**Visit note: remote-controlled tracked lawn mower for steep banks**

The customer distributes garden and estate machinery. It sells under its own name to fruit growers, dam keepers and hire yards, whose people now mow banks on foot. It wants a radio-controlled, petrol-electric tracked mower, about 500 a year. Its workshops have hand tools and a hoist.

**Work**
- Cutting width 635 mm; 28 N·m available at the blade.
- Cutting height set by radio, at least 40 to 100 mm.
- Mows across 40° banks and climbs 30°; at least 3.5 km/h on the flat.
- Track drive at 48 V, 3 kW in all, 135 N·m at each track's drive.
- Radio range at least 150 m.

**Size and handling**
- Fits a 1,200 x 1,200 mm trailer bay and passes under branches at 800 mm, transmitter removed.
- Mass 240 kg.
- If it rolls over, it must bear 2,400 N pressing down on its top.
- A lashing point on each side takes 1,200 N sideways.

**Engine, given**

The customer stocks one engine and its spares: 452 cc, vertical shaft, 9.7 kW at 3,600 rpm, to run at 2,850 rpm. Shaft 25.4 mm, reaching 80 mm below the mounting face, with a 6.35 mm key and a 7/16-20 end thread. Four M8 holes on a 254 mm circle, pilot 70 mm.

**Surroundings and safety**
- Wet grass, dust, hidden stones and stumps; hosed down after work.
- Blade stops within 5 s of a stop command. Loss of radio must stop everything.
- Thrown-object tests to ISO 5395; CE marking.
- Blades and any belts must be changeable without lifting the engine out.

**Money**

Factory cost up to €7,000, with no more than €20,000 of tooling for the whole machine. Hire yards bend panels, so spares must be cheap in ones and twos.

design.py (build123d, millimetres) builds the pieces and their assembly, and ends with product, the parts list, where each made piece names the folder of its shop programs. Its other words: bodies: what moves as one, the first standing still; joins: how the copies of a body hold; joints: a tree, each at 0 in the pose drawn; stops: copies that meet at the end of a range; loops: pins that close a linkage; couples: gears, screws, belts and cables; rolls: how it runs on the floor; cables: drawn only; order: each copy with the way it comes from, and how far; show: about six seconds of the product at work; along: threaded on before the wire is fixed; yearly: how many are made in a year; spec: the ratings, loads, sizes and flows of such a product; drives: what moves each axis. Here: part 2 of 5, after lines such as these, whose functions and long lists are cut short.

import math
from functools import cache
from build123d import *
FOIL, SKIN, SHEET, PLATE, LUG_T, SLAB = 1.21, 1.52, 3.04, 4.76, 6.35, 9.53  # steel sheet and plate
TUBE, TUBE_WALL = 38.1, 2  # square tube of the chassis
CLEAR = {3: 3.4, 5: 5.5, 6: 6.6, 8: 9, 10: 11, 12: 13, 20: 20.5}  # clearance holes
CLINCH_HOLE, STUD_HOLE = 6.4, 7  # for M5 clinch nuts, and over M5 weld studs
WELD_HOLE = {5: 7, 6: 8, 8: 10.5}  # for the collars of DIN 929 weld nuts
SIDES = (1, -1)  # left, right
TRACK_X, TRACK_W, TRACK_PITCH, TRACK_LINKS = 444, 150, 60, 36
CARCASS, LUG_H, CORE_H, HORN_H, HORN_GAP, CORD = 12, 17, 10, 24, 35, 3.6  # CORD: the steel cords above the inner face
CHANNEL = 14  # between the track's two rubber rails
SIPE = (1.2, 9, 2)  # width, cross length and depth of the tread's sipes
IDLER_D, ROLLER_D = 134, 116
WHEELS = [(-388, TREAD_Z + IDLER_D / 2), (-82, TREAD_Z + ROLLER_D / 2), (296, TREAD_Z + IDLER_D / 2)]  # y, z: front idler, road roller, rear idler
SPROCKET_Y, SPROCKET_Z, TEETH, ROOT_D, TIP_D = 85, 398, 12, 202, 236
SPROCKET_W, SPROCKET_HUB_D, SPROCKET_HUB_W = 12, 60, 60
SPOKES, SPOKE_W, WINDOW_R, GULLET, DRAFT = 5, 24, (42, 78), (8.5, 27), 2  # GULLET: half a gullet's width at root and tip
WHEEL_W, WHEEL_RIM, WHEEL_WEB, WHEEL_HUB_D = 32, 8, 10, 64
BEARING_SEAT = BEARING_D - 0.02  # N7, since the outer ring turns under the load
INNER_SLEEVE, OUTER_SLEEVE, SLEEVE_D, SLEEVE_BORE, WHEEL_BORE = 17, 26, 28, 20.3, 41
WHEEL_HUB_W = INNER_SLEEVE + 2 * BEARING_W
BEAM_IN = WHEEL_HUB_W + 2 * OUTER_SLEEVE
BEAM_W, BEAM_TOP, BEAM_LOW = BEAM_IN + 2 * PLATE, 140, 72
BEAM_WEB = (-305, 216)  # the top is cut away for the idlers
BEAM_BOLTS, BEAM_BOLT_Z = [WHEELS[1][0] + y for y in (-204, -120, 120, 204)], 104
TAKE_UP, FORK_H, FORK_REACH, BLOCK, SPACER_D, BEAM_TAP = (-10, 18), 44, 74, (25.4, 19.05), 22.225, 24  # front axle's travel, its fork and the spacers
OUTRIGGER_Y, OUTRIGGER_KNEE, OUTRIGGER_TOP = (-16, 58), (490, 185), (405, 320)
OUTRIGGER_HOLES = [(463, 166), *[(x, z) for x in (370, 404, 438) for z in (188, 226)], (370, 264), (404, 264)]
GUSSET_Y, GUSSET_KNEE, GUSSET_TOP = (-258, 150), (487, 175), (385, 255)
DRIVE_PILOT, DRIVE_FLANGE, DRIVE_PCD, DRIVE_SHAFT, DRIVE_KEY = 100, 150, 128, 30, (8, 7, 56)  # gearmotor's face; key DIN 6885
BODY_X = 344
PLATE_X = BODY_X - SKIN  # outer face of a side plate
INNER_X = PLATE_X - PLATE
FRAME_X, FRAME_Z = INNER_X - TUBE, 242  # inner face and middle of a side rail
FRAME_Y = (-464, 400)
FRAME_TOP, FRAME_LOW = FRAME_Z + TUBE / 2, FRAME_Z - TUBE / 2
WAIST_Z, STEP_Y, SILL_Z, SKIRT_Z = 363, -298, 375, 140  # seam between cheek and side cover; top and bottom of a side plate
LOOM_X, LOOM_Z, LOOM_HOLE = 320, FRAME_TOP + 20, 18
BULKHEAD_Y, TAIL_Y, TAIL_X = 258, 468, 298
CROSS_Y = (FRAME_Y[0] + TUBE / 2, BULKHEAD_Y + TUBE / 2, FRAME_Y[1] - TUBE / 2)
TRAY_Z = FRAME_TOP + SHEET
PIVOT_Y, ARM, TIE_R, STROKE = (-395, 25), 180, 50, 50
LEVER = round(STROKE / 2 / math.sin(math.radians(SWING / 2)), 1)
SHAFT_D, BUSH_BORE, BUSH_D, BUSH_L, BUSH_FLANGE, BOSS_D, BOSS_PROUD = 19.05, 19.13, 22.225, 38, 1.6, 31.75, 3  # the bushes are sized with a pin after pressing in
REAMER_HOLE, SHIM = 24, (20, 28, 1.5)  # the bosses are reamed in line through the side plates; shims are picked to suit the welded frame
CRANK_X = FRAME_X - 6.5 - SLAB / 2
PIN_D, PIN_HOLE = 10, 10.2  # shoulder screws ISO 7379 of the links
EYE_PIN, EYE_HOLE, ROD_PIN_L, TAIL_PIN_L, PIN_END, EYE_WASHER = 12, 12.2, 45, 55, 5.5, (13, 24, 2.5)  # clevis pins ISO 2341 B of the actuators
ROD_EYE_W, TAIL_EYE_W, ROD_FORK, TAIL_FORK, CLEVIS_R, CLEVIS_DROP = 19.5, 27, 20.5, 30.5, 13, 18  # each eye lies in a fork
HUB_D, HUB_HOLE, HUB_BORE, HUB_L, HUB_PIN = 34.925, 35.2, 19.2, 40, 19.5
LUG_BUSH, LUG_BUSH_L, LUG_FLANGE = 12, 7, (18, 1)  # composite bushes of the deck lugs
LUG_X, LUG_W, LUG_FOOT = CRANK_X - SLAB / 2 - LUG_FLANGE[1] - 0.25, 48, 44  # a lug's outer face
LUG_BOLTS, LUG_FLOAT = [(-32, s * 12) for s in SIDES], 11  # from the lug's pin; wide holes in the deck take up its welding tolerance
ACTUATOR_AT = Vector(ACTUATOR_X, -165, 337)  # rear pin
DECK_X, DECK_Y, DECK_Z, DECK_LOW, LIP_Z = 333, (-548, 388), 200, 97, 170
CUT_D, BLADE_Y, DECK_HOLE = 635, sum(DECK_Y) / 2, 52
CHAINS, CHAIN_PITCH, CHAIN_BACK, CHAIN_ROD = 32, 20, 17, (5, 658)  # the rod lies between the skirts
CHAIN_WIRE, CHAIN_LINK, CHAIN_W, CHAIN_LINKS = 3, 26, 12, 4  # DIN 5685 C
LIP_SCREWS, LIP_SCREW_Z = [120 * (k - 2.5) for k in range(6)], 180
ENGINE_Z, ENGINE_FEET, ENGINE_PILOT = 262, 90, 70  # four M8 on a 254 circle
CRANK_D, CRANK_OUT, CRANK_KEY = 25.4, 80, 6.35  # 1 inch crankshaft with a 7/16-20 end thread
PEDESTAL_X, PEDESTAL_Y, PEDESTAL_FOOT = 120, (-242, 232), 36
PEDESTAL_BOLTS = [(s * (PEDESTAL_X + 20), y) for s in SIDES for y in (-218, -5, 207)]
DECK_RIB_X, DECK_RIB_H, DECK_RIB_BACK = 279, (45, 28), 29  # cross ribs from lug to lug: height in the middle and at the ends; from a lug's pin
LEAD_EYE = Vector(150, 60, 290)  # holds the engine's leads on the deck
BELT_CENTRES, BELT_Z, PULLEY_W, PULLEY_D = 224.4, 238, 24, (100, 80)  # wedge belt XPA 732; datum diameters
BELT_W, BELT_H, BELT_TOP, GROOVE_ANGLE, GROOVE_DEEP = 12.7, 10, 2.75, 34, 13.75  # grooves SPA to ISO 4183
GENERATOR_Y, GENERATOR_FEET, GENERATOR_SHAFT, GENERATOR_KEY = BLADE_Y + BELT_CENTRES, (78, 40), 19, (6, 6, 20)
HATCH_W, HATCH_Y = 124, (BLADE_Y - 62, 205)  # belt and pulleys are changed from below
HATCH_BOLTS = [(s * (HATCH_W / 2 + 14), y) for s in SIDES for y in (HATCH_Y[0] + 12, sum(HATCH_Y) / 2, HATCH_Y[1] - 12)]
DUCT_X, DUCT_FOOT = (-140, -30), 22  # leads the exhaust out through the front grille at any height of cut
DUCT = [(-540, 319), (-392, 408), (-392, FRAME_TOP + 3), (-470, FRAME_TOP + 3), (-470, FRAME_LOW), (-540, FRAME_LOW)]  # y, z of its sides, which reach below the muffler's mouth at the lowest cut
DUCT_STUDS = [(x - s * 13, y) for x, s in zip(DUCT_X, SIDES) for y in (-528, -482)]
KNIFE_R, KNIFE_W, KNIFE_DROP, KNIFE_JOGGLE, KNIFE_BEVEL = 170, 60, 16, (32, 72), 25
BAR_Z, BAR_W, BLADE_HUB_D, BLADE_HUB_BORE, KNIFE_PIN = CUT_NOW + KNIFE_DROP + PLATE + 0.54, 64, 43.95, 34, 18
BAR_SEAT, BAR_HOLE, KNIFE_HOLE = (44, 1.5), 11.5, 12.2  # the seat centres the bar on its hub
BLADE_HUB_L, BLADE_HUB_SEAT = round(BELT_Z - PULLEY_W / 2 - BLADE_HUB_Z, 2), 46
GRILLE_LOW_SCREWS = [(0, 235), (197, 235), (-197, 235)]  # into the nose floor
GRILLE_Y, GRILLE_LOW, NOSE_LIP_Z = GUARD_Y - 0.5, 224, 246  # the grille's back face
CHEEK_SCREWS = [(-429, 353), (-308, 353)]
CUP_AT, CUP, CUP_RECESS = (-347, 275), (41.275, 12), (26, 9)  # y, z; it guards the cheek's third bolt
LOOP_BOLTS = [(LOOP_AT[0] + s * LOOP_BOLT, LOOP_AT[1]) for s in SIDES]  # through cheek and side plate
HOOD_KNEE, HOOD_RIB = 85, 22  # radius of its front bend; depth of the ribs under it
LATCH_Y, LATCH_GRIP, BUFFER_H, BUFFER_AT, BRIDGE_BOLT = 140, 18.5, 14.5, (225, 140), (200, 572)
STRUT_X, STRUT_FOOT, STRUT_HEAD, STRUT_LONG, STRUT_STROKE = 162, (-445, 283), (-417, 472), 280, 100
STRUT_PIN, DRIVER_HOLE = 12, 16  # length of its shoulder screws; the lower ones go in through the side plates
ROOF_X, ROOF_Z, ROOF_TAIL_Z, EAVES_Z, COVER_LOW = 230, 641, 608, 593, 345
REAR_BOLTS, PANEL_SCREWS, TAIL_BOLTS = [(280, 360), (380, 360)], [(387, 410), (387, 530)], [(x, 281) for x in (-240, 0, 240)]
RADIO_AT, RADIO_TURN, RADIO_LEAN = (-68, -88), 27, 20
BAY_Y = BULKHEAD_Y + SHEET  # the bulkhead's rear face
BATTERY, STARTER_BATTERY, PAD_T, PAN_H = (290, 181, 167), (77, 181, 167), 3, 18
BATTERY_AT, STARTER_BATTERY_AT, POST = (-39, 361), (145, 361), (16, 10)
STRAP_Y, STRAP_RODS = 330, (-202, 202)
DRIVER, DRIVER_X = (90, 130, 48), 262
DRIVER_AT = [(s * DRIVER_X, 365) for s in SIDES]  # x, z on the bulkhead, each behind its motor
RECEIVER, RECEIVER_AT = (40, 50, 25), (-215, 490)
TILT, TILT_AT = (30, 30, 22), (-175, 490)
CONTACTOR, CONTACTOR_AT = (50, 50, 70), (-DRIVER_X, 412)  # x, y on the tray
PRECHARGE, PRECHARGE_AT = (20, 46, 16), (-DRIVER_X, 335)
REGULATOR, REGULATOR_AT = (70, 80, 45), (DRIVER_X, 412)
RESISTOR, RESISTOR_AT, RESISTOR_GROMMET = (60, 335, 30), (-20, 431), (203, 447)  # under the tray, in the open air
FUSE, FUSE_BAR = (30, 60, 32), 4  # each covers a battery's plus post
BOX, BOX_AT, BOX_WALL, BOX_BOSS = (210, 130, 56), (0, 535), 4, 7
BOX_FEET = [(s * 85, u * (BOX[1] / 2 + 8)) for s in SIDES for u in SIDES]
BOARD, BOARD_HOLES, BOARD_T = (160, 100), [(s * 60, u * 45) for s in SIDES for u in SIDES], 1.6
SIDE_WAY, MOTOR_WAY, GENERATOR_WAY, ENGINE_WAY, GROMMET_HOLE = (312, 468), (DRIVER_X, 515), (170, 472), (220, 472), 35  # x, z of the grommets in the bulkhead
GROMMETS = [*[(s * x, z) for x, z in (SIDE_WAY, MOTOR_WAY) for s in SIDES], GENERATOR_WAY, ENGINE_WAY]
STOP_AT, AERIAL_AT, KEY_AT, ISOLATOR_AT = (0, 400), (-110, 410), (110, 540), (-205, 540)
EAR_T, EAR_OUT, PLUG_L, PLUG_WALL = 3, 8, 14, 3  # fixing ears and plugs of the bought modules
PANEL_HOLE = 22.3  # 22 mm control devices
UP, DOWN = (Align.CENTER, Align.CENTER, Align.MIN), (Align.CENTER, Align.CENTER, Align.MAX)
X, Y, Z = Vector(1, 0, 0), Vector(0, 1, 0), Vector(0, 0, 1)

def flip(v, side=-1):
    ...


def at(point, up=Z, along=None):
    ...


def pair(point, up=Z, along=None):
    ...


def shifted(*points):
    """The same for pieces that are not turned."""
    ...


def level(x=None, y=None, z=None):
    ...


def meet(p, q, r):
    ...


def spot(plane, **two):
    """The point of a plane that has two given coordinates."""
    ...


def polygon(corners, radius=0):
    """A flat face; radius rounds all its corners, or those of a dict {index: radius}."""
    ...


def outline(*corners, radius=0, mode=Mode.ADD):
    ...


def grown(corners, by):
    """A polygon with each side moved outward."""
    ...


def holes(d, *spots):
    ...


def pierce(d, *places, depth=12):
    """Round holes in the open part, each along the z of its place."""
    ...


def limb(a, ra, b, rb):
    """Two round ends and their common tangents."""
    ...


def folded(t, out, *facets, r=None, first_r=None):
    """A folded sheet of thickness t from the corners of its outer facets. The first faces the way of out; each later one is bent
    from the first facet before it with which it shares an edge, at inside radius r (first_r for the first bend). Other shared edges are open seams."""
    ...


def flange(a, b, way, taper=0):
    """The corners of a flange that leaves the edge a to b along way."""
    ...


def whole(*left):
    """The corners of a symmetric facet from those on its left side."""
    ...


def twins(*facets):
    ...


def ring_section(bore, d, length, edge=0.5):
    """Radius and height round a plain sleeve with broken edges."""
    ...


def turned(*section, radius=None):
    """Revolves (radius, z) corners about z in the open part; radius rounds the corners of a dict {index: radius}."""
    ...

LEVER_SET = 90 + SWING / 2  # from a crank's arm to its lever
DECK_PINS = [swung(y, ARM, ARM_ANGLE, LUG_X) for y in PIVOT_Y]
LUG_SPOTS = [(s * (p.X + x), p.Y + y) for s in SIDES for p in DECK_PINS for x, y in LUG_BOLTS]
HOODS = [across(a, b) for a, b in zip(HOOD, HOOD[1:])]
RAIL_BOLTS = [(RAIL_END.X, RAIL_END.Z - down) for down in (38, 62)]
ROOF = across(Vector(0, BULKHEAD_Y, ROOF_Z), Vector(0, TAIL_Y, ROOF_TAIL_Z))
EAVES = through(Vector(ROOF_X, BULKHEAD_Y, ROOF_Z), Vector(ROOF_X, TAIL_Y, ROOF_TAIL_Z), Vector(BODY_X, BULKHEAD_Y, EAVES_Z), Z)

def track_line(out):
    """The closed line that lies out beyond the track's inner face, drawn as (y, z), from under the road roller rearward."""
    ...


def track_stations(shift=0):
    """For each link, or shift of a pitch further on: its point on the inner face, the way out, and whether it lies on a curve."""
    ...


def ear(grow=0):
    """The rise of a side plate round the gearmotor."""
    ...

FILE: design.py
@cache
def make_rear_cover():
    ridge = [spot(ROOF, x=ROOF_X, y=y) for y in (BULKHEAD_Y, TAIL_Y + 2)]
    eave = [spot(EAVES, x=BODY_X, y=y) for y in (BULKHEAD_Y, FRAME_Y[1] + 2)]
    with BuildPart() as cover:
        add(folded(SKIN, Z, whole(*ridge), *twins([*ridge, spot(EAVES, x=TAIL_X + 3, y=TAIL_Y + 2), eave[1], eave[0]], [*eave, *[Vector(BODY_X, p.Y, COVER_LOW) for p in reversed(eave)]])))
        pierce(CLEAR[6], *[p for y, z in REAR_BOLTS for p in pair((BODY_X, y, z), X)])
        pierce(CLEAR[5], *[p for y, z in PANEL_SCREWS for p in pair((BODY_X, y, z), X)])
        pierce(PANEL_HOLE, at(spot(ROOF, x=STOP_AT[0], y=STOP_AT[1]), ROOF.z_dir))
        pierce(CLEAR[12], at(spot(ROOF, x=AERIAL_AT[0], y=AERIAL_AT[1]), ROOF.z_dir))
    return cover.part


@cache
def make_rear_panel():
    roof, eaves, corner_y = ROOF.offset(-2 * SKIN), EAVES.offset(-2 * SKIN), FRAME_Y[1] + 3
    tail = [spot(eaves, x=TAIL_X, y=TAIL_Y), Vector(TAIL_X, TAIL_Y, FRAME_TOP)]
    corner = [spot(eaves, x=PLATE_X, y=corner_y), Vector(PLATE_X, corner_y, SILL_Z + 3)]
    with BuildPart() as panel:
        add(folded(SKIN, Y, whole(meet(roof, eaves, level(y=TAIL_Y)), *tail), *twins([*tail, Vector(PLATE_X, corner_y, FRAME_TOP), corner[1], corner[0]], flange(*corner, -Y * 30))))
        with BuildSketch(Plane.XZ.offset(-TAIL_Y)):
            with Locations((-20, 520), *[(s * 185, 370) for s in SIDES]):
                with GridLocations(95, 16, 2, 8):
                    SlotOverall(80, 7)  # cooling slots
            with Locations(KEY_AT, ISOLATOR_AT):
                Circle(PANEL_HOLE / 2)
            with Locations(*TAIL_BOLTS):
                Circle(CLEAR[6] / 2)
        extrude(amount=SKIN, mode=Mode.SUBTRACT)
        pierce(CLINCH_HOLE, *[p for y, z in PANEL_SCREWS for p in pair((PLATE_X, y, z), X)])
    return panel.part


# ================================================================ track, bought: rubber on steel cords, with a steel core in each link
@cache
def make_track():
    tread = [(11, -14), (26, -13), (28, -24), (45, -24), (47, -8), (58, -3), (TRACK_W / 2 - 0.5, -5), (TRACK_W / 2 - 0.5, 14), (52, 18), (30, 8), (11, 3)]
    spine = [(17, -5), (30, -2), (52, 7), (68, 5)]
    with BuildSketch(Plane.XY.offset(CARCASS + LUG_H)) as sipes:
        outline(*[(x, y + s * SIPE[0] / 2) for s in SIDES for x, y in spine[::s]])
        with Locations(*[Wire.make_polygon(spine, close=False) @ (k / 5) for k in range(1, 5)]):
            Rectangle(*SIPE[:2])
        mirror(about=Plane.YZ)
    with BuildPart() as lugs:
        with BuildSketch(Plane.XY.offset(CARCASS - 4)):
            outline(*tread)
            mirror(about=Plane.YZ)
        extrude(amount=LUG_H + 4, taper=11)
        extrude(sipes.sketch, SIPE[2], dir=-Z, mode=Mode.SUBTRACT)
    with BuildPart() as core:
        with BuildSketch(Plane.XY.offset(2)):
            Rectangle(CHANNEL + 2, 24)
        with BuildSketch(Plane.XY.offset(-CORE_H)):
            Rectangle(CHANNEL, 12)
        loft()
        for s in SIDES:  # guide horns
            with BuildSketch(Plane.XY.offset(2)):
                with Locations((s * (HORN_GAP / 2 + 11), 0)):
                    Rectangle(22, 28)
            with BuildSketch(Plane.XY.offset(-HORN_H)):
                with Locations((s * (HORN_GAP / 2 + 7), 0)):
                    Rectangle(8, 10)
            loft()
    with BuildPart() as track:
        extrude(Plane.YZ * Face(Wire(track_line(CARCASS)), [Wire(track_line(0))]), TRACK_W / 2, dir=X, both=True)
        with Locations(*[at(p, out, X) for p, out, curved in track_stations(0.5)]):
            Box(CHANNEL, 26, 17, mode=Mode.SUBTRACT)  # pockets for the sprocket's teeth
        for s in SIDES:  # two unbroken rails, on which the wheels run
            extrude(Plane.YZ.offset(s * CHANNEL / 2) * Face(Wire(track_line(0)), [Wire(track_line(-CORE_H))]), (HORN_GAP - CHANNEL) / 2 + 4, dir=X * s)
        with Locations(*[at(p, out, X) for p, out, curved in track_stations()]):
            add(core.part, clean=False)
        with Locations(*[at(p - out * 1.5 * curved, out, X) for p, out, curved in track_stations()]):
            add(lugs.part, clean=False)
    return track.part


# ================================================================ transmitter, bought; it stands on its near side, its panel leaning back
RADIO_FACE = Plane(origin=(0, 0, 101), x_dir=X, z_dir=(-Y).rotate(Axis.X, -RADIO_LEAN))
RADIO_SIZE, RADIO_PANEL, RADIO_TOP, RADIO_DEEP = (226, 126), (200, 104), 42, 118
RADIO_STICKS, RADIO_KNOBS, RADIO_TOGGLES, RADIO_STOP = (66, 18), (36, -20), (84, -20), -32
RADIO_BUTTONS = [(RADIO_SIZE[0] / 2 + 8, u * 11, -RADIO_TOP / 2) for u in SIDES]


@cache
def make_radio_top():
    with BuildPart() as top:
        with BuildSketch(RADIO_FACE):
            RectangleRounded(*RADIO_SIZE, 34)
            with Locations((0, RADIO_SIZE[1] / 2), (0, -RADIO_SIZE[1] / 2 - 4)):
                RectangleRounded(84, 22, 8)
            RectangleRounded(RADIO_SIZE[0] + 16, 56, 8)
        extrude(amount=-RADIO_TOP)
    return top.part


@cache
def make_radio_base():
    with BuildPart() as base:
        with BuildSketch(RADIO_FACE.offset(-RADIO_TOP)):
            with Locations((0, -18)):
                RectangleRounded(RADIO_SIZE[0] - 4, RADIO_SIZE[1] + 32, 34)
        extrude(amount=RADIO_TOP - RADIO_DEEP, taper=6)
        split(bisect_by=Plane.XY)
    return base.part


@cache
def make_radio_panel():
    with BuildPart() as panel:
        with BuildSketch(RADIO_FACE):
            RectangleRounded(*RADIO_PANEL, 24)
        extrude(amount=2)
        with Locations(RADIO_FACE):
            with Locations(*[(s * RADIO_STICKS[0], RADIO_STICKS[1]) for s in SIDES]):
                for d, h in ((54, 8), (44, 16), (32, 24), (11, 50)):  # boot and stick
                    Cylinder(d / 2, h, align=UP)
                with Locations((0, 0, 52)):
                    Sphere(10.5)
            with Locations(*[(s * RADIO_KNOBS[0], RADIO_KNOBS[1]) for s in SIDES]):
                Cone(10, 8.5, 18, align=UP)
    return panel.part


@cache
def make_radio_stop():
    with BuildPart() as stop:
        with Locations(RADIO_FACE.offset(2)):
            with Locations((0, RADIO_STOP)):
                Cylinder(11, 12, align=UP)
                with Locations((0, 0, 12)):
                    Cylinder(16, 11, align=UP)
        fillet(stop.faces().sort_by(Axis(RADIO_FACE.origin, RADIO_FACE.z_dir))[-1].edges(), 4)
    return stop.part


@cache
def make_radio_display():
    with BuildPart() as display:
        with BuildSketch(RADIO_FACE.offset(2)):
            with Locations((0, 24)):
                RectangleRounded(60, 24, 2)
        extrude(amount=1.5)
    return display.part


@cache
def make_radio_lamp():
    with BuildPart() as lamp:
        turned((0, 0), (2.5, 0), (2.5, 3), (0, 3), radius={2: 1.5})
    return lamp.part


@cache
def make_radio_button():
    with BuildPart() as button:
        turned((0, 0), (8, 0), (8, 2), (6, 2), (6, 5), (0, 5), radius={4: 1.5})
    return button.part


@cache
def make_radio_toggle():
    with BuildPart() as toggle:
        with BuildSketch():
            RegularPolygon(9, 6)
        extrude(amount=4)
        Cylinder(5.5, 10, align=UP)
        Cone(2, 3, 26, align=UP)
    return toggle.part


@cache
def make_radio_guard():
    corners = [(72, -66, 16), (118, -66, 16), (124, 80, 46)]
    with BuildPart() as guard:
        with BuildLine() as path:
            FilletPolyline(*[RADIO_FACE.from_local_coords(p) for p in whole(*map(Vector, corners))], radius=36)
        with BuildSketch(Plane(origin=path.wire() @ 0, z_dir=path.wire() % 0)):
            Circle(9)
        sweep()
        top = Location(RADIO_FACE) * Pos(0, *corners[-1][1:])
        revolve(top * polygon([(-64, 0), (64, 0), (64, 8), (34, 11.5), (-34, 11.5), (-64, 8)]), Axis(top.position, X))  # the grip swells in the middle
        with Locations(top * Pos(0, 0, 11.5)):
            Box(56, 16, 4, mode=Mode.SUBTRACT)  # its flat
        for s in SIDES:
            for foot, head in (((s * 41, 58, -0.01), (s * 41, 80, 46)), ((s * 70, -58, -0.01), (s * 74, -66, 20))):  # posts on the case
                with BuildSketch(Plane(origin=RADIO_FACE.from_local_coords(foot), z_dir=RADIO_FACE.z_dir)):
                    Circle(4.5)
                with BuildSketch(Plane(origin=RADIO_FACE.from_local_coords(head), z_dir=RADIO_FACE.z_dir)):
                    Circle(7)
                loft()
            with Locations(Location(RADIO_FACE) * Pos(s * 84, -79, 20)):
                Box(32, 30, 14)  # the strap's buckle
    return guard.part


@cache
def make_radio_strap():
    with BuildPart() as strap:
        with BuildSketch():
            with BuildLine():
                Spline((RADIO_SIZE[0] / 2 - 8, 60), (175, 52), (238, 72), (215, 104), (120, 122), (0, 128), (-85, 120), (-122, 92), (8 - RADIO_SIZE[0] / 2, 60))
            trace(line_width=2)
        extrude(amount=26)
        add(make_radio_base(), mode=Mode.SUBTRACT)
    return strap.part


# ================================================================ chassis
def square_tube():
    return Sketch(RectangleRounded(TUBE, TUBE, 2 * TUBE_WALL, mode=Mode.PRIVATE).cut(RectangleRounded(TUBE - 2 * TUBE_WALL, TUBE - 2 * TUBE_WALL, TUBE_WALL, mode=Mode.PRIVATE)).faces())


@cache
def make_side_rail():
    section = square_tube()
    with BuildPart() as rail:
        extrude(level(y=FRAME_Y[0]) * section, FRAME_Y[1] - FRAME_Y[0], dir=Y)
        pierce(round(BOSS_D), *[at((0, y, 0), X) for y in PIVOT_Y], depth=2 * TUBE)
    return rail.part


@cache
def make_cross_tube():
    section = square_tube()
    with BuildPart() as tube:
        extrude(Plane.YZ * section, FRAME_X, dir=X, both=True)
    return tube.part


@cache
def make_pivot_boss():
    with BuildPart() as boss:
        turned(*ring_section(BUSH_D, BOSS_D, TUBE + BOSS_PROUD, 0.8))
    return boss.part


DRIVE_BOLTS = [(SPROCKET_Y + s * DRIVE_PCD / 8 ** 0.5, SPROCKET_Z + u * DRIVE_PCD / 8 ** 0.5) for s in SIDES for u in SIDES]
SIDE_NUTS = [*CHEEK_SCREWS, CUP_AT, *REAR_BOLTS]


@cache
def make_side_plate():
    with BuildPart() as plate:
        with BuildSketch(Plane.YZ):
            outline((FRAME_Y[0], WAIST_Z - 0.5), (STEP_Y, WAIST_Z - 0.5), (STEP_Y, SILL_Z), (FRAME_Y[1], SILL_Z), (FRAME_Y[1], FRAME_LOW - 10), (290, SKIRT_Z), (-395, SKIRT_Z), (FRAME_Y[0], 190), radius={0: 4, 3: 4, 4: 20, 5: 20, 6: 20, 7: 20})
            add(ear())
            holes(DRIVE_PILOT + 0.4, (SPROCKET_Y, SPROCKET_Z))
            holes(CLEAR[10], *DRIVE_BOLTS)
            holes(REAMER_HOLE, *[(y, FRAME_Z) for y in PIVOT_Y])
            holes(DRIVER_HOLE, STRUT_FOOT)
            holes(CLEAR[6], *LOOP_BOLTS)
            holes(WELD_HOLE[6], *SIDE_NUTS)
        extrude(amount=PLATE / 2, both=True)
    return plate.part


@cache
def make_nose_floor():
    z = FRAME_LOW - PLATE
    lip = Vector(255, GRILLE_Y, z)
    with BuildPart() as floor:
        add(folded(PLATE, -Z, whole(lip, *[Vector(x, y, z) for x, y in ((316, GRILLE_Y), (INNER_X, -528), (INNER_X, CROSS_Y[0] + 8))]), flange(lip, flip(lip), Z * (NOSE_LIP_Z - z))))
        pierce(WELD_HOLE[6], *[at((x, GRILLE_Y, z), Y) for x, z in GRILLE_LOW_SCREWS])
    return floor.part


@cache
def make_exhaust_duct():
    side = [Vector((DUCT_X[1] - DUCT_X[0]) / 2, y, z) for y, z in DUCT]
    side[-2:] = [p + Z * SKIN for p in side[-2:]]
    with BuildPart() as duct:
        add(folded(SKIN, Z, whole(*side[:2]), *twins(side, flange(*side[-2:], X * DUCT_FOOT))))
        pierce(STUD_HOLE, *[Pos(x - sum(DUCT_X) / 2, y, FRAME_LOW) for x, y in DUCT_STUDS])
    return duct.part


def ears(size, centre):
    """The two screws of a bought module."""
    return [(centre[0], centre[1] + s * (size[1] / 2 + EAR_OUT)) for s in SIDES]


WALL_SCREWS = [p for size, centre in (*[(DRIVER, c) for c in DRIVER_AT], (RECEIVER, RECEIVER_AT), (TILT, TILT_AT)) for p in ears(size, centre)] + [(BOX_AT[0] + x, BOX_AT[1] + z) for x, z in BOX_FEET]
TRAY_SCREWS = [(x + s * (size[1] / 2 + EAR_OUT), y) for size, (x, y) in ((CONTACTOR, CONTACTOR_AT), (PRECHARGE, PRECHARGE_AT), (REGULATOR, REGULATOR_AT)) for s in SIDES]
RESISTOR_STUDS = [(RESISTOR_AT[0] + s * (RESISTOR[1] / 2 + EAR_OUT), RESISTOR_AT[1]) for s in SIDES]


@cache
def make_bulkhead():
    roof, eaves = ROOF.offset(-SKIN - 0.5), EAVES.offset(-SKIN - 0.5)
    with BuildPart() as wall:
        with BuildSketch(Plane.XZ):
            outline(*[(p.X, p.Z) for p in whole(Vector(INNER_X, 0, FRAME_TOP), spot(eaves, x=INNER_X, y=BAY_Y), meet(roof, eaves, level(y=BAY_Y)))])
            holes(GROMMET_HOLE, *GROMMETS)
            holes(CLEAR[8], *[(s * x, z) for x, z in RAIL_BOLTS for s in SIDES])
            holes(WELD_HOLE[6], *[(s * BRIDGE_BOLT[0], BRIDGE_BOLT[1]) for s in SIDES])
            holes(WELD_HOLE[5], *WALL_SCREWS)
        extrude(amount=-SHEET)
    return wall.part


@cache
def make_tray():
    lip = Vector(TAIL_X - 6, TAIL_Y - SKIN, FRAME_TOP)
    with BuildPart() as tray:
        add(folded(SHEET, -Z, whole(lip, Vector(INNER_X, FRAME_Y[1], FRAME_TOP), Vector(INNER_X, BAY_Y, FRAME_TOP)), flange(lip, flip(lip), Z * 32, 12)))
        pierce(CLEAR[6], *[at((x, STRAP_Y, FRAME_TOP)) for x in STRAP_RODS])
        pierce(WELD_HOLE[5], *[at((x, y, FRAME_TOP)) for x, y in TRAY_SCREWS])
        pierce(LOOM_HOLE, at((*RESISTOR_GROMMET, FRAME_TOP)))
        pierce(WELD_HOLE[6], *[at((x, TAIL_Y - SHEET, z), Y) for x, z in TAIL_BOLTS])
    return tray.part


@cache
def make_drive_rib():
    x, top = FRAME_X + 2 * TUBE_WALL, SPROCKET_Z + 5
    with BuildPart() as rib:
        with BuildSketch(Plane.XZ):
            outline((x, FRAME_TOP), (INNER_X, FRAME_TOP), (INNER_X, top), (INNER_X - 16, top), (x, top - 60), radius={3: 5, 4: 20})
            holes(LOOM_HOLE, (LOOM_X, LOOM_Z))
        extrude(amount=LUG_T / 2, both=True)
    return rib.part


@cache
def make_cable_eye():
    x, top = FRAME_X + 2 * TUBE_WALL, LOOM_Z + 17
    with BuildPart() as eye:
        with BuildSketch(Plane.XZ):
            outline((x, FRAME_TOP), (INNER_X, FRAME_TOP), (INNER_X, top), (x, top), radius={3: 12})
            holes(LOOM_HOLE, (LOOM_X, LOOM_Z))
        extrude(amount=LUG_T / 2, both=True)
    return eye.part


@cache
def make_actuator_bracket():
    y, z = ACTUATOR_AT.Y, ACTUATOR_AT.Z
    with BuildPart() as bracket:
        with BuildSketch(Plane.YZ):
            outline((y - CLEVIS_R, FRAME_LOW + 8), (y + 50, FRAME_LOW + 8), (y + 50, FRAME_TOP), (y + 10, z + CLEVIS_R), (y - CLEVIS_R, z + CLEVIS_R), radius={2: 20, 3: 11, 4: 11})
            holes(EYE_HOLE, (y, z))
        extrude(amount=SLAB / 2, both=True)
    return bracket.part


@cache
def make_clevis_cheek():
    """With the bracket, on which its leg is welded at x = 0, it makes the fork for an actuator's tail."""
    heel = [Vector(-TAIL_FORK - PLATE, s * CLEVIS_R, -CLEVIS_DROP - PLATE) for s in SIDES]
    with BuildPart() as cheek:
        add(folded(PLATE, -X, flange(*heel, Z * (PLATE + CLEVIS_DROP + CLEVIS_R)), flange(*heel, X * (TAIL_FORK + PLATE))))
        fillet(cheek.edges().filter_by(Axis.X).group_by(Axis.Z)[-1], 11)
        pierce(EYE_HOLE, at((-TAIL_FORK, 0, 0), X))
    return cheek.part


@cache
def make_strut_foot():
    y, z = STRUT_FOOT
    with BuildPart() as lug:
        with BuildSketch(Plane.YZ):
            outline((y - 13, FRAME_TOP), (y + 13, FRAME_TOP), (y + 13, z + 12), (y - 13, z + 12), radius={2: 10, 3: 10})
            holes(6, STRUT_FOOT)
        extrude(amount=SLAB / 2, both=True)
    return lug.part


@cache
def make_hood_rib():
    """It stiffens the hood through both bends, steps under the mesh, and has the eye of a gas strut."""
    under = lambda k, depth, y: tuple(spot(HOODS[k].offset(-depth), x=0, y=y))[1:]
    bend = lambda k, *depths: tuple(meet(*[HOODS[k + i].offset(-depth) for i, depth in enumerate(depths)], level(x=0)))[1:]
    mesh = [under(1, depth * SKIN, y) for depth, y in ((1, -392), (2, -392), (2, -145), (1, -145))]
    with BuildPart() as rib:
        with BuildSketch(Plane.YZ):
            outline(under(0, SKIN, -480), bend(0, SKIN, SKIN), *mesh, bend(1, SKIN, SKIN), under(2, SKIN, 110), under(2, 10, 110),
                    bend(1, *[SKIN + HOOD_RIB] * 2), bend(0, HOOD_RIB - 4, SKIN + HOOD_RIB), under(0, 10, -474), radius={1: HOOD_KNEE, 6: 3 * SKIN})
            add(limb(STRUT_HEAD, 11, (STRUT_HEAD[0] + 4, STRUT_HEAD[1] + 15), 13))
            holes(6, STRUT_HEAD)
        extrude(amount=PLATE / 2, both=True)
    return rib.part


# ================================================================ undercarriage
@cache
def make_track_beam():
    high, ends = BEAM_TOP - BEAM_LOW, (WHEELS[0][0] + TAKE_UP[0] - 28, WHEELS[2][0] + 34)
    web = [Vector(BEAM_W / 2, y, BEAM_TOP) for y in BEAM_WEB]
    leg = [*web, *[Vector(BEAM_W / 2, y, z) for y, z in ((ends[1], BEAM_TOP), (ends[1], BEAM_LOW), (ends[0], BEAM_LOW), (ends[0], BEAM_TOP))]]
    with BuildPart() as beam:
        add(folded(PLATE, Z, whole(*web), *twins(leg)))
        with BuildSketch(Plane.YZ):
            with Locations((sum(ends) / 2, BEAM_LOW + high / 2)):
                SlotOverall(ends[1] - ends[0], high)
            with Locations((WHEELS[0][0] + sum(TAKE_UP) / 2, WHEELS[0][1])):
                SlotCenterToCenter(TAKE_UP[1] - TAKE_UP[0], CLEAR[20], mode=Mode.SUBTRACT)
            holes(CLEAR[20], *WHEELS[1:])
            holes(CLEAR[10], *[(y, BEAM_BOLT_Z) for y in BEAM_BOLTS])
        extrude(amount=BEAM_W, both=True, mode=Mode.INTERSECT)
        with BuildSketch(Plane.XY.offset(BEAM_TOP)):
            with Locations((0, WHEELS[1][0])):
                RectangleRounded(WHEEL_W + 14, ROLLER_D - 10, 8)
            for y, long in ((GUSSET_Y[0] - 15, 18), (GUSSET_Y[0] + 21, 30)):  # spanner holes over the tension nut and screw
                with Locations((0, y)):
                    RectangleRounded(64, long, 6)
        extrude(amount=-PLATE, mode=Mode.SUBTRACT)
    return beam.part


OUTRIGGER = [(OUTRIGGER_KNEE[0], BEAM_TOP), OUTRIGGER_KNEE, OUTRIGGER_TOP, (PLATE_X, OUTRIGGER_TOP[1])]  # x, z


@cache
def make_outrigger_web():
    inside = grown([*OUTRIGGER, (PLATE_X, BEAM_TOP)], -SHEET)
    with BuildPart() as web:
        with BuildSketch(Plane.XZ):
            outline((inside[0][0], BEAM_TOP), inside[1], inside[2], (PLATE_X, inside[3][1]), (PLATE_X, BEAM_TOP), radius={1: 4, 2: 4})
            holes(24, *OUTRIGGER_HOLES)
        extrude(amount=PLATE / 2, both=True)
    return web.part


@cache
def make_outrigger_cap():
    half = (OUTRIGGER_Y[1] - OUTRIGGER_Y[0]) / 2
    line = [Vector(x, -half, z) for x, z in OUTRIGGER]
    with BuildPart() as cap:
        add(folded(SHEET, X, *[flange(line[k], line[k + 1], Y * 2 * half) for k in (1, 0, 2)]))
        with BuildSketch(Plane(origin=(line[1] + line[2]) / 2 + Y * half, x_dir=line[2] - line[1], z_dir=Y.cross(line[2] - line[1]))):
            with GridLocations(33, 28, 4, 2):
                RectangleRounded(24, 15, 4)
        extrude(amount=-SHEET, mode=Mode.SUBTRACT)
        with BuildSketch(Plane.YZ.offset(OUTRIGGER_KNEE[0])):
            with Locations((0, BEAM_TOP + 19)):
                RectangleRounded(44, 26, 4)
        extrude(amount=-SHEET, mode=Mode.SUBTRACT)
    return cap.part


@cache
def make_gusset():
    with BuildPart() as gusset:
        with BuildSketch(Plane.XZ):
            outline((PLATE_X, BEAM_TOP), (GUSSET_KNEE[0], BEAM_TOP), GUSSET_KNEE, GUSSET_TOP, (PLATE_X, GUSSET_TOP[1]), radius={2: 6, 3: 10})
        extrude(amount=PLATE / 2, both=True)
    return gusset.part


@cache
def make_wheel(d=IDLER_D, stock=0):
    """An idler or road roller; with stock, its casting."""
    seat, hub, rim, face = BEARING_SEAT / 2, WHEEL_HUB_D / 2, d / 2 - WHEEL_RIM, WHEEL_HUB_W / 2 + stock
    bore = [(WHEEL_BORE / 2 - stock - 1, 0), (WHEEL_BORE / 2 - stock, face)] if stock else [(WHEEL_BORE / 2, INNER_SLEEVE / 2), (seat, INNER_SLEEVE / 2), (seat, face - 0.8), (seat + 0.8, face)]
    tread = [(d / 2 + stock, WHEEL_W / 2), (d / 2 + stock + 0.4, 0)] if stock else [(d / 2 - 1.5, WHEEL_W / 2), (d / 2, WHEEL_W / 2 - 1.5)]
    half = [(hub + 1, WHEEL_WEB / 2), (rim - 0.5, WHEEL_WEB / 2), (rim + 0.5, WHEEL_W / 2), (hub - 0.05 * stock, face)]
    top = [*bore, half[3], *half[:3], *tread]
    section = top + [(r, -z) for r, z in reversed(top) if z]
    with BuildPart() as wheel:
        turned(*section, radius={k: 4 for k, (r, z) in enumerate(section) if abs(z) == WHEEL_WEB / 2})
    return wheel.part


def make_idler():
    return make_wheel(IDLER_D)


def make_road_roller():
    return make_wheel(ROLLER_D)


@cache
def make_sleeve(length):
    with BuildPart() as sleeve:
        turned(*ring_section(SLEEVE_BORE, SLEEVE_D, length))
    return sleeve.part


def make_inner_sleeve():
    return make_sleeve(INNER_SLEEVE)


def make_outer_sleeve():
    return make_sleeve(OUTER_SLEEVE)


def make_front_sleeve():
    return make_sleeve(OUTER_SLEEVE - PLATE)


@cache
def make_tension_fork():
    a, b = Vector(BEAM_IN / 2, FORK_REACH, -FORK_H / 2), Vector(BEAM_IN / 2, FORK_REACH, FORK_H / 2)
    with BuildPart() as fork:
        add(folded(PLATE, Y, whole(a, b), *twins(flange(a, b, -Y * (FORK_REACH + FORK_H / 2)))))
        with BuildSketch(Plane.YZ):
            with Locations((FORK_REACH, 0)):
                SlotCenterToCenter(2 * FORK_REACH, FORK_H)
            holes(CLEAR[20], (0, 0))
        extrude(amount=BEAM_W, both=True, mode=Mode.INTERSECT)
    return fork.part


def tapped(d, depth, pitch, *places):
    """Blind tapped holes, each below its place, with the tap drill's run-on and point."""
    core, drilled = d - pitch, depth + 3 * pitch
    hole = Solid.revolve(Plane.XZ * polygon([(0, 0), (d / 2, 0), (d / 2, -depth), (core / 2, -depth), (core / 2, -drilled), (0, -drilled - 0.3 * core)]), 360, Axis.Z)
    add([place * hole for place in places], mode=Mode.SUBTRACT)


@cache
def make_tension_block():
    with BuildPart() as block:
        Box(*BLOCK, BEAM_IN)
        tapped(10, BEAM_TAP, 1.5, *[at(Z * s * BEAM_IN / 2, Z * s) for s in SIDES])
        pierce(12, at((0, 0, 0), Y), depth=2 * BLOCK[1])
    return block.part


@cache
def make_beam_spacer():
    with BuildPart() as spacer:
        Cylinder(SPACER_D / 2, BEAM_IN)
        tapped(10, BEAM_TAP, 1.5, *[at(Z * s * BEAM_IN / 2, Z * s) for s in SIDES])
    return spacer.part


def keyway(bore, width, reach, length):
    """A bore through the open part from z = 0, with its keyway toward +x."""
    Cylinder(bore / 2, length, align=UP, mode=Mode.SUBTRACT)
    Box(reach, width, length, align=(Align.MIN, Align.CENTER, Align.MIN), mode=Mode.SUBTRACT)


@cache
def make_sprocket(stock=0):
    """With stock, its casting."""
    hub, face, half = SPROCKET_HUB_D / 2, SPROCKET_HUB_W / 2 + stock, SPROCKET_W / 2
    draft = half * math.tan(math.radians(DRAFT))
    top = [(0, face), (hub - 0.05 * stock, face), (hub + 0.7, half), (TIP_D / 2 - draft, half)]
    with BuildSketch(Plane.XY.offset(half)) as gullet:
        outline(*[(r, s * w) for s in SIDES for r, w in ((ROOT_D / 2 - draft, GULLET[0]), (TIP_D / 2 + 2, GULLET[1]))[::s]], radius={0: 5, 3: 5})
    with BuildSketch(Plane.XY.offset(half)) as window:
        Circle(WINDOW_R[1])
        Circle(WINDOW_R[0], mode=Mode.SUBTRACT)
        for s in SIDES:
            split(bisect_by=Plane(origin=(0, 0), z_dir=(Y * -s).rotate(Axis.Z, s * 180 / SPOKES)).offset(SPOKE_W / 2))
        fillet(window.vertices(), 7)
    with BuildPart() as sprocket:
        turned(*top, (TIP_D / 2, 0), *[(r, -z) for r, z in reversed(top)], radius={2: 5, 6: 5})
        for opening, count in ((gullet, TEETH), (window, SPOKES)):
            with BuildPart(mode=Mode.PRIVATE) as cutter:
                extrude(-opening.face(), half, taper=DRAFT)
                mirror(about=Plane.XY)
            with PolarLocations(0, count):
                add(cutter.part, mode=Mode.SUBTRACT)
        if not stock:
            with Locations((0, 0, -face)):
                keyway(DRIVE_SHAFT, DRIVE_KEY[0], DRIVE_SHAFT / 2 + 3.3, SPROCKET_HUB_W)
            for s in SIDES:
                with Locations(at(Z * s * face, Z * s)):
                    Cone(DRIVE_SHAFT / 2, DRIVE_SHAFT / 2 + 0.8, 0.8, align=DOWN, mode=Mode.SUBTRACT)
    return sprocket.part


@cache
def make_end_washer():
    with BuildPart() as washer:
        with BuildSketch():
            Circle(22)
            holes(CLEAR[10], (0, 0))
        extrude(amount=PLATE)
    return washer.part


# ================================================================ deck lift
def on_lever(r):
    return tuple(Vector(r, 0).rotate(Axis.Z, LEVER_SET))[:2]


@cache
def make_crank(front=True):
    with BuildPart() as crank:
        with BuildSketch(Plane.YZ):
            add(limb((0, 0), 26, (ARM, 0), 15))
            add(limb((0, 0), 26, on_lever(LEVER if front else TIE_R), 14))
            holes(HUB_HOLE if front else round(SHAFT_D + 0.25, 1), (0, 0))
            holes(8, (ARM, 0), on_lever(TIE_R))
            if front:
                holes(EYE_HOLE, on_lever(LEVER))
        extrude(amount=SLAB / 2, both=True)
    return crank.part


def make_front_crank():
    return make_crank(True)


def make_rear_crank():
    return make_crank(False)

@cache
def make_inner_lever():
    """With a front crank, it makes the fork for an actuator's rod."""
    with BuildPart() as lever:
        with BuildSketch(Plane.YZ):
            add(limb((0, 0), 26, on_lever(LEVER), 14))
            holes(HUB_HOLE, (0, 0))
            holes(18, on_lever(TIE_R))  # the tie bar's screw goes through
            holes(EYE_HOLE, on_lever(LEVER))
        extrude(amount=PLATE / 2, both=True)
    return lever.part


@cache
def make_crank_hub():
    with BuildPart() as hub:
        turned(*ring_section(HUB_BORE, HUB_D, HUB_L))
        pierce(8, at((0, 0, HUB_PIN), X), depth=2 * HUB_D)
    return hub.part


HUB_X = CRANK_X + SLAB / 2  # a hub's outer face
SHAFT_HALF, CRANK_PIN_L = INNER_X - 2, 58


@cache
def make_lift_shaft():
    with BuildPart() as shaft:
        Cylinder(SHAFT_D / 2, 2 * SHAFT_HALF)
        pierce(8, *[at((0, 0, s * (HUB_X - HUB_PIN)), X) for s in SIDES], depth=2 * SHAFT_D)
    return shaft.part


@cache
def make_crank_pin():
    with BuildPart() as pin:
        Cylinder(SHAFT_D / 2, CRANK_PIN_L, align=UP)
        chamfer(pin.edges().filter_by(GeomType.CIRCLE), 1)
    return pin.part


@cache
def make_tie_bar():
    span = PIVOT_Y[1] - PIVOT_Y[0]
    with BuildPart() as bar:
        with BuildSketch(Plane.YZ):
            with Locations((span / 2, 0)):
                SlotCenterToCenter(span, 26)
            holes(PIN_HOLE, (0, 0), (span, 0))
        extrude(amount=SLAB / 2, both=True)
    return bar.part


@cache
def make_deck_lug():
    """Its pin lies along x at the origin, on its outer face; its foot stands on a tab of a deck rib."""
    heel = [Vector(0, s * LUG_W / 2, DECK_Z + PLATE - DECK_PINS[0].Z) for s in SIDES]
    with BuildPart() as lug:
        add(folded(LUG_T, X, flange(*heel, Z * (15 - heel[0].Z)), flange(*heel, -X * LUG_FOOT), r=9))
        fillet(lug.edges().filter_by(Axis.X).group_by(Axis.Z)[-1], 20)
        pierce(LUG_BUSH, at((0, 0, 0), X), depth=3 * LUG_T)
        pierce(WELD_HOLE[8], *[Pos(x, y, heel[0].Z) for x, y in LUG_BOLTS], depth=3 * LUG_T)
    return lug.part


# ================================================================ deck and cutter
CHAIN_XS = [CHAIN_PITCH * (k - (CHAINS - 1) / 2) for k in range(CHAINS)]


@cache
def make_deck():
    top = [Vector(DECK_X, y, DECK_Z) for y in DECK_Y]
    lips = [p + Z * (LIP_Z - DECK_Z) for p in top]
    skirt = [*top, lips[1], *[Vector(DECK_X, y, DECK_LOW) for y in reversed(DECK_Y)], lips[0]]
    with BuildPart() as deck:
        add(folded(SHEET, Z, whole(*top), *[whole(p, q) for p, q in zip(top, lips)], *twins(skirt)))
        with BuildSketch(Plane.YZ):
            outline((DECK_Y[0], DECK_Z), (DECK_Y[0], DECK_LOW), (DECK_Y[1], DECK_LOW), (DECK_Y[1], DECK_Z), radius={1: 30, 2: 30})
        extrude(amount=DECK_X, both=True, mode=Mode.INTERSECT)
        with BuildSketch(Plane.XY.offset(DECK_Z)):
            with Locations((0, sum(HATCH_Y) / 2)):
                RectangleRounded(HATCH_W, HATCH_Y[1] - HATCH_Y[0], 40)
        extrude(amount=-SHEET, mode=Mode.SUBTRACT)
        pierce(CLEAR[6], *[at((x, y, DECK_Z)) for x, y in HATCH_BOLTS])
        pierce(LUG_FLOAT, *[at((x, y, DECK_Z)) for x, y in LUG_SPOTS])
        pierce(CLEAR[8], *[at((x, y, DECK_Z)) for x, y in PEDESTAL_BOLTS])
        pierce(CLEAR[5], *[at((x, y, LIP_SCREW_Z), Y) for x in LIP_SCREWS for y in DECK_Y])
    return deck.part


@cache
def make_deck_rib():
    """It stands across the deck by an end of the pedestal, and hands the load to two lugs, whose pins lie at y = 0, by its tabs."""
    back = -DECK_RIB_BACK - PLATE
    heel = [Vector(x, back, DECK_Z) for x in (LUG_X - LUG_FOOT - 2, DECK_RIB_X)]
    top = [Vector(x, back, DECK_Z + high) for x, high in zip((PEDESTAL_X + PEDESTAL_FOOT, DECK_RIB_X), DECK_RIB_H)]
    with BuildPart() as rib:
        add(folded(PLATE, -Y, whole(*heel, *reversed(top)), *twins(flange(*heel, Y * (LUG_W / 2 + 2 - back)))))
        pierce(LUG_FLOAT, *shifted(*[(LUG_X + x, y, DECK_Z) for x, y in LUG_BOLTS]))
    return rib.part


@cache
def make_lead_eye():
    x, z, r = LEAD_EYE.X, LEAD_EYE.Z, GROMMET_HOLE / 2 + 9
    with BuildPart() as eye:
        with BuildSketch(Plane.XZ):
            outline((PEDESTAL_X, DECK_Z + 15), (PEDESTAL_X + 15, DECK_Z + 15), (x + r, z - r), (x + r, z + r), (PEDESTAL_X, z + r), radius={1: 6, 2: 20, 3: 20, 4: 20})
            holes(GROMMET_HOLE, (x, z))
        extrude(amount=SHEET / 2, both=True)
    return eye.part


@cache
def make_hatch_strip():
    """It stiffens an edge of the deck's hatch, and has the threads for the cover."""
    with BuildPart() as strip:
        with BuildSketch():
            with Locations((0, sum(HATCH_Y) / 2)):
                RectangleRounded(20, HATCH_Y[1] - HATCH_Y[0], 4)
            holes(6, *[(0, y) for x, y in HATCH_BOLTS if x > 0])
        extrude(amount=LUG_T)
    return strip.part


@cache
def make_belt_cover():
    with BuildPart() as cover:
        with BuildSketch():
            with Locations((0, sum(HATCH_Y) / 2)):
                RectangleRounded(HATCH_W + 54, HATCH_Y[1] - HATCH_Y[0] + 26, 13)
            holes(DECK_HOLE, (0, BLADE_Y))
            holes(CLEAR[6], *HATCH_BOLTS)
        extrude(amount=-SHEET)
    return cover.part


@cache
def make_chain_comb():
    """Its back lies on a lip of the deck at y = 0; each strand's top link stands through one of its slots."""
    heel = Vector(DECK_X - 11, 0, LIP_Z)
    with BuildPart() as comb:
        add(folded(SKIN, -Z, flange(heel, flip(heel), Y * 27), flange(heel, flip(heel), Z * 20)))
        with BuildSketch(Plane.XY.offset(LIP_Z)):
            with Locations(*[(x, CHAIN_BACK - SHEET) for x in CHAIN_XS]):
                SlotOverall(CHAIN_W + 2, CHAIN_WIRE + 1, rotation=90)
        extrude(amount=SKIN, mode=Mode.SUBTRACT)
        pierce(CLINCH_HOLE, *[at((x, 0, LIP_SCREW_Z), Y) for x in LIP_SCREWS])
    return comb.part


@cache
def make_chain_rod():
    with BuildPart() as rod:
        Cylinder(CHAIN_ROD[0] / 2, CHAIN_ROD[1])
    return rod.part


GENERATOR_BOLTS = [(s * GENERATOR_FEET[0], GENERATOR_Y + u * GENERATOR_FEET[1]) for s in SIDES for u in SIDES]
ENGINE_BOLTS = [(s * ENGINE_FEET, BLADE_Y + u * ENGINE_FEET) for s in SIDES for u in SIDES]


@cache
def make_pedestal():
    top = [Vector(PEDESTAL_X, y, ENGINE_Z) for y in PEDESTAL_Y]
    heel = [p + Z * (DECK_Z + PLATE - ENGINE_Z) for p in top]
    ends = [[p - X * 14, flip(p - X * 14)] for p in top]
    with BuildPart() as pedestal:
        add(folded(PLATE, Z, [*top, *ends[1], *[flip(p) for p in reversed(top)], *reversed(ends[0])], *twins([*top, *reversed(heel)], flange(*heel, X * PEDESTAL_FOOT)),
                   *[flange(a, b, Z * (DECK_Z + 4 - ENGINE_Z)) for a, b in ends]))
        with BuildSketch(Plane.XY.offset(ENGINE_Z)):
            with Locations((0, BLADE_Y)):
                Circle(ENGINE_PILOT / 2 + 0.2)
            with Locations((0, GENERATOR_Y)):
                SlotCenterToCenter(24, 46, rotation=90)
            with Locations(*ENGINE_BOLTS):
                Circle(CLEAR[8] / 2)
            with Locations(*GENERATOR_BOLTS):
                Circle(WELD_HOLE[8] / 2)
        extrude(amount=-PLATE, mode=Mode.SUBTRACT)
        pierce(WELD_HOLE[8], *[at((x, y, DECK_Z)) for x, y in PEDESTAL_BOLTS])
    return pedestal.part


def pulley_section(pitch_d, bore):
    rim, middle = pitch_d / 2 + BELT_TOP, PULLEY_W / 2
    floor = BELT_W / 2 - GROOVE_DEEP * math.tan(math.radians(GROOVE_ANGLE / 2))
    plain = ring_section(bore, 2 * rim, PULLEY_W, 0.8)
    return [*plain[:3], (rim, middle - BELT_W / 2), (rim - GROOVE_DEEP, middle - floor), (rim - GROOVE_DEEP, middle + floor), (rim, middle + BELT_W / 2), *plain[3:]]


@cache
def make_engine_pulley():
    with BuildPart() as pulley:
        turned(*pulley_section(PULLEY_D[0], CRANK_D))
        keyway(CRANK_D, CRANK_KEY, CRANK_D / 2 + 3, PULLEY_W)
    return pulley.part


@cache
def make_generator_pulley():
    with BuildPart() as pulley:
        turned(*pulley_section(PULLEY_D[1], GENERATOR_SHAFT))
        keyway(GENERATOR_SHAFT, GENERATOR_KEY[0], GENERATOR_SHAFT / 2 + 2.8, PULLEY_W)
    return pulley.part


@cache
def make_blade_hub():
    seat = BLADE_HUB_L - BLADE_HUB_SEAT
    with BuildPart() as hub:
        turned((BLADE_HUB_BORE / 2, 0), *ring_section(CRANK_D, BLADE_HUB_D, BLADE_HUB_L, 0.8)[1:7], (CRANK_D / 2, seat), (BLADE_HUB_BORE / 2, seat))
        keyway(CRANK_D, CRANK_KEY, CRANK_D / 2 + 3, BLADE_HUB_L)
    return hub.part


@cache
def make_blade_bar(drilled=True):
    """Welded to its hub, it has its knife holes drilled from the hub's bore, and is tracked and balanced on an arbor."""
    with BuildPart() as bar:
        with BuildSketch():
            SlotCenterToCenter(2 * KNIFE_R, BAR_W)
        extrude(amount=SLAB)
        if drilled:
            with Locations((0, 0, SLAB)):
                CounterBoreHole(BAR_HOLE / 2, BAR_SEAT[0] / 2, BAR_SEAT[1])
                with GridLocations(2 * KNIFE_R, 1, 2, 1):
                    Hole(KNIFE_HOLE / 2)
    return bar.part


KNIFE_EDGE, KNIFE_LAND = KNIFE_JOGGLE[1] + 8, 0.5


@cache
def make_knife(ground=True):
    """Its root lies on z = 0 about its bolt; the joggle drops the edge below the bolt's head."""
    line = [Vector(x, -KNIFE_W / 2, PLATE - drop) for x, drop in ((-KNIFE_W / 2, 0), (KNIFE_JOGGLE[0], 0), (KNIFE_JOGGLE[1], KNIFE_DROP), (CUT_D / 2 - KNIFE_R, KNIFE_DROP))]
    with BuildPart() as knife:
        add(folded(PLATE, Z, *[flange(a, b, Y * KNIFE_W) for a, b in zip(line, line[1:])], r=15))
        with BuildSketch():
            with Locations((KNIFE_R, 0)):
                SlotCenterToCenter(2 * KNIFE_R, KNIFE_W)
            with Locations((-KNIFE_R, 0)):
                Circle(CUT_D / 2, mode=Mode.INTERSECT)
            holes(KNIFE_PIN + 0.4, (0, 0))
        extrude(amount=2 * KNIFE_DROP, both=True, mode=Mode.INTERSECT)
        if ground:
            with BuildSketch(Plane.YZ.offset(KNIFE_EDGE)):
                edge = (-KNIFE_W / 2, KNIFE_LAND - KNIFE_DROP)
                outline(edge, (edge[0] + PLATE / math.tan(math.radians(KNIFE_BEVEL)), edge[1] + PLATE), (edge[0], edge[1] + PLATE))
            extrude(amount=KNIFE_R, mode=Mode.SUBTRACT)
    return knife.part


# ================================================================ electrics
STRAP_Z = TRAY_Z + SKIN + PAD_T + BATTERY[2]
PACK = (BATTERY_AT[0] - BATTERY[0] / 2, STARTER_BATTERY_AT[0] + STARTER_BATTERY[0] / 2)  # both batteries, along x
PACK_AT = (sum(PACK) / 2, BATTERY_AT[1])


@cache
def make_battery_pan():
    half = Vector((PACK[1] - PACK[0]) / 2 + SKIN + 0.3, BATTERY[1] / 2 + SKIN + 0.3)
    floor = whole(*[Vector(half.X - dx, s * (half.Y - dy)) for s in SIDES for dx, dy in ((10, 0), (0, 10))[::s]])  # open corners drain it
    with BuildPart() as pan:
        add(folded(SKIN, -Z, floor, *[flange(floor[k - 1], floor[k], Z * PAN_H) for k in range(0, 8, 2)]))
    return pan.part


@cache
def make_battery_pad():
    with BuildPart() as pad:
        with BuildSketch():
            RectangleRounded(PACK[1] - PACK[0] - 3, BATTERY[1] - 3, 15)
        extrude(amount=PAD_T)
    return pad.part


@cache
def make_battery_strap():
    ends = [Vector(STRAP_RODS[0] - 12, 0, 0), Vector(STRAP_RODS[1] + 12, 0, 0)]
    near, far = ([p + Y * s * 17 for p in ends] for s in (-1, 1))
    with BuildPart() as strap:
        add(folded(SKIN, -Z, [*near, *reversed(far)], flange(*near, Z * 14, 5), flange(*far, Z * 14, 5)))
        pierce(CLEAR[6], *[at((x, 0, 0)) for x in STRAP_RODS])
    return strap.part


@cache
def make_control_board():
    with BuildPart() as board:
        with BuildSketch():
            Rectangle(*BOARD)
            holes(3.2, *BOARD_HOLES)
        extrude(amount=BOARD_T)
    return board.part


# ================================================================ bought units; inside the covers
DRIVE_SEAT = TRACK_X - SPROCKET_HUB_W / 2 - INNER_X  # from the gearmotor's flange to its shaft's shoulder
DRIVE_END = DRIVE_SEAT + SPROCKET_HUB_W - 0.5


def on_face(size, **spots):
    """Ports on the face of a module, each from its x, y and its cable's diameter."""
    return {name: (Vector(x, y, size[2]), Z, d) for name, (x, y, d) in spots.items()}


LUGS = 16  # a port for two power leads side by side
PORTS = {  # the foot of each socket, its way out, and its cable's diameter
    "driver": on_face(DRIVER, motor=(0, -46, 16), signal=(-30, -50, 4), plus=(-22, 48, LUGS), minus=(22, 48, LUGS)),
    "receiver": on_face(RECEIVER, signal=(0, -8, 5), aerial=(0, 12, 3)), "tilt switch": on_face(TILT, signal=(0, 0, 3.5)), "precharge": {},
    "contactor": {**on_face(CONTACTOR, supply=(12, -12, 8), load=(-12, 12, 8), coil=(15, 15, 4)), **{f"bypass {s}": (Vector(-CONTACTOR[0] / 2, s * 12, 8), -X, 3) for s in SIDES}},
    "regulator": on_face(REGULATOR, generator=(-12, 24, 12), plus=(-24, 0, 6), minus=(-24, -26, 6), resistor=(22, -22, 8), signal=(0, -2, 4), data=(0, -24, 4)),
    "resistor": {"lead": (Vector(RESISTOR_GROMMET[1] - RESISTOR_AT[1], RESISTOR[1] / 2, 22), Y, 8)},
    "main fuse": on_face(FUSE, load=(0, -35, 8)), "service fuse": on_face(FUSE, starter=(0, -36, 7), service=(0, -19, 3.5)),
    "drive battery": on_face(BATTERY, data=(60, 78, 4)), "starter battery": {},
    "motor": {"lead": (Vector(55, 0, DRIVER_X - INNER_X), X, 16)}, "actuator": {"lead": (Vector(-38, 0, 16), -Z, 5)}, "generator": {"lead": (Vector(62, 0, 113), X, 12)},
    "engine": {"earth": (Vector(100, 65, 83), X, 7), "signal": (Vector(100, 65, 118), X, 5)}, "starter": {"lead": (Vector(131, 20, 65), -Z, 7)},
}


def plugs(name):
    """A unit's keyed sockets with their plugs, in the open part."""
    for foot, way, d in PORTS[name].values():
        with Locations(at(foot + way * PLUG_L, way)):
            Cylinder(d / 2 + PLUG_WALL, PLUG_L + 4, align=DOWN)
            with Locations((d / 2 + PLUG_WALL, 0, -3)):
                Box(2, 3, PLUG_L, align=DOWN)  # key and catch


def key_seat(size, radius, sink, z):
    """The keyway of a shaft along z, toward +x."""
    half = (size[2] - size[0]) / 2
    extrude(Plane(origin=(radius - sink, 0, z), x_dir=Z, z_dir=X) * limb((-half, 0), size[0] / 2, (half, 0), size[0] / 2), size[1], dir=X, mode=Mode.SUBTRACT)


@cache
def make_reducer():
    with BuildPart() as case:
        turned((0, -12), (DRIVE_FLANGE / 2, -12), (DRIVE_FLANGE / 2, 0), (DRIVE_PILOT / 2, 0), (DRIVE_PILOT / 2, 54), (DRIVE_PILOT / 2 - 4, 58), (36, 58), (33, DRIVE_SEAT - 4), (20, DRIVE_SEAT - 4), (20, 20), (0, 20))
        pierce(10, *[Pos(y - SPROCKET_Y, z - SPROCKET_Z, -6) for y, z in DRIVE_BOLTS])
    return case.part


@cache
def make_reducer_shaft():
    r = DRIVE_SHAFT / 2 - 0.01
    with BuildPart() as shaft:
        turned((0, 20), (19.95, 20), (19.95, DRIVE_SEAT), (r, DRIVE_SEAT), (r, DRIVE_END - 1), (r - 1, DRIVE_END), (5, DRIVE_END), (5, DRIVE_END - 25), (0, DRIVE_END - 25))
        key_seat(DRIVE_KEY, DRIVE_SHAFT / 2, 4, DRIVE_SEAT + SPROCKET_HUB_W / 2)
    return shaft.part


@cache
def make_track_motor():
    with BuildPart() as motor:
        turned((0, -12), (52, -12), (52, -30), (55, -30), (55, -132), (52, -132), (52, -150), (0, -150))
        with Locations((0, 0, -81)):
            with PolarLocations(55, 18):
                Box(6, 5, 102, mode=Mode.SUBTRACT)  # cooling grooves
        plugs("motor")
    return motor.part


@cache
def make_track_brake():
    with BuildPart() as brake:
        turned((0, -150), (46, -150), (46, -195), (0, -195), radius={2: 6})
    return brake.part
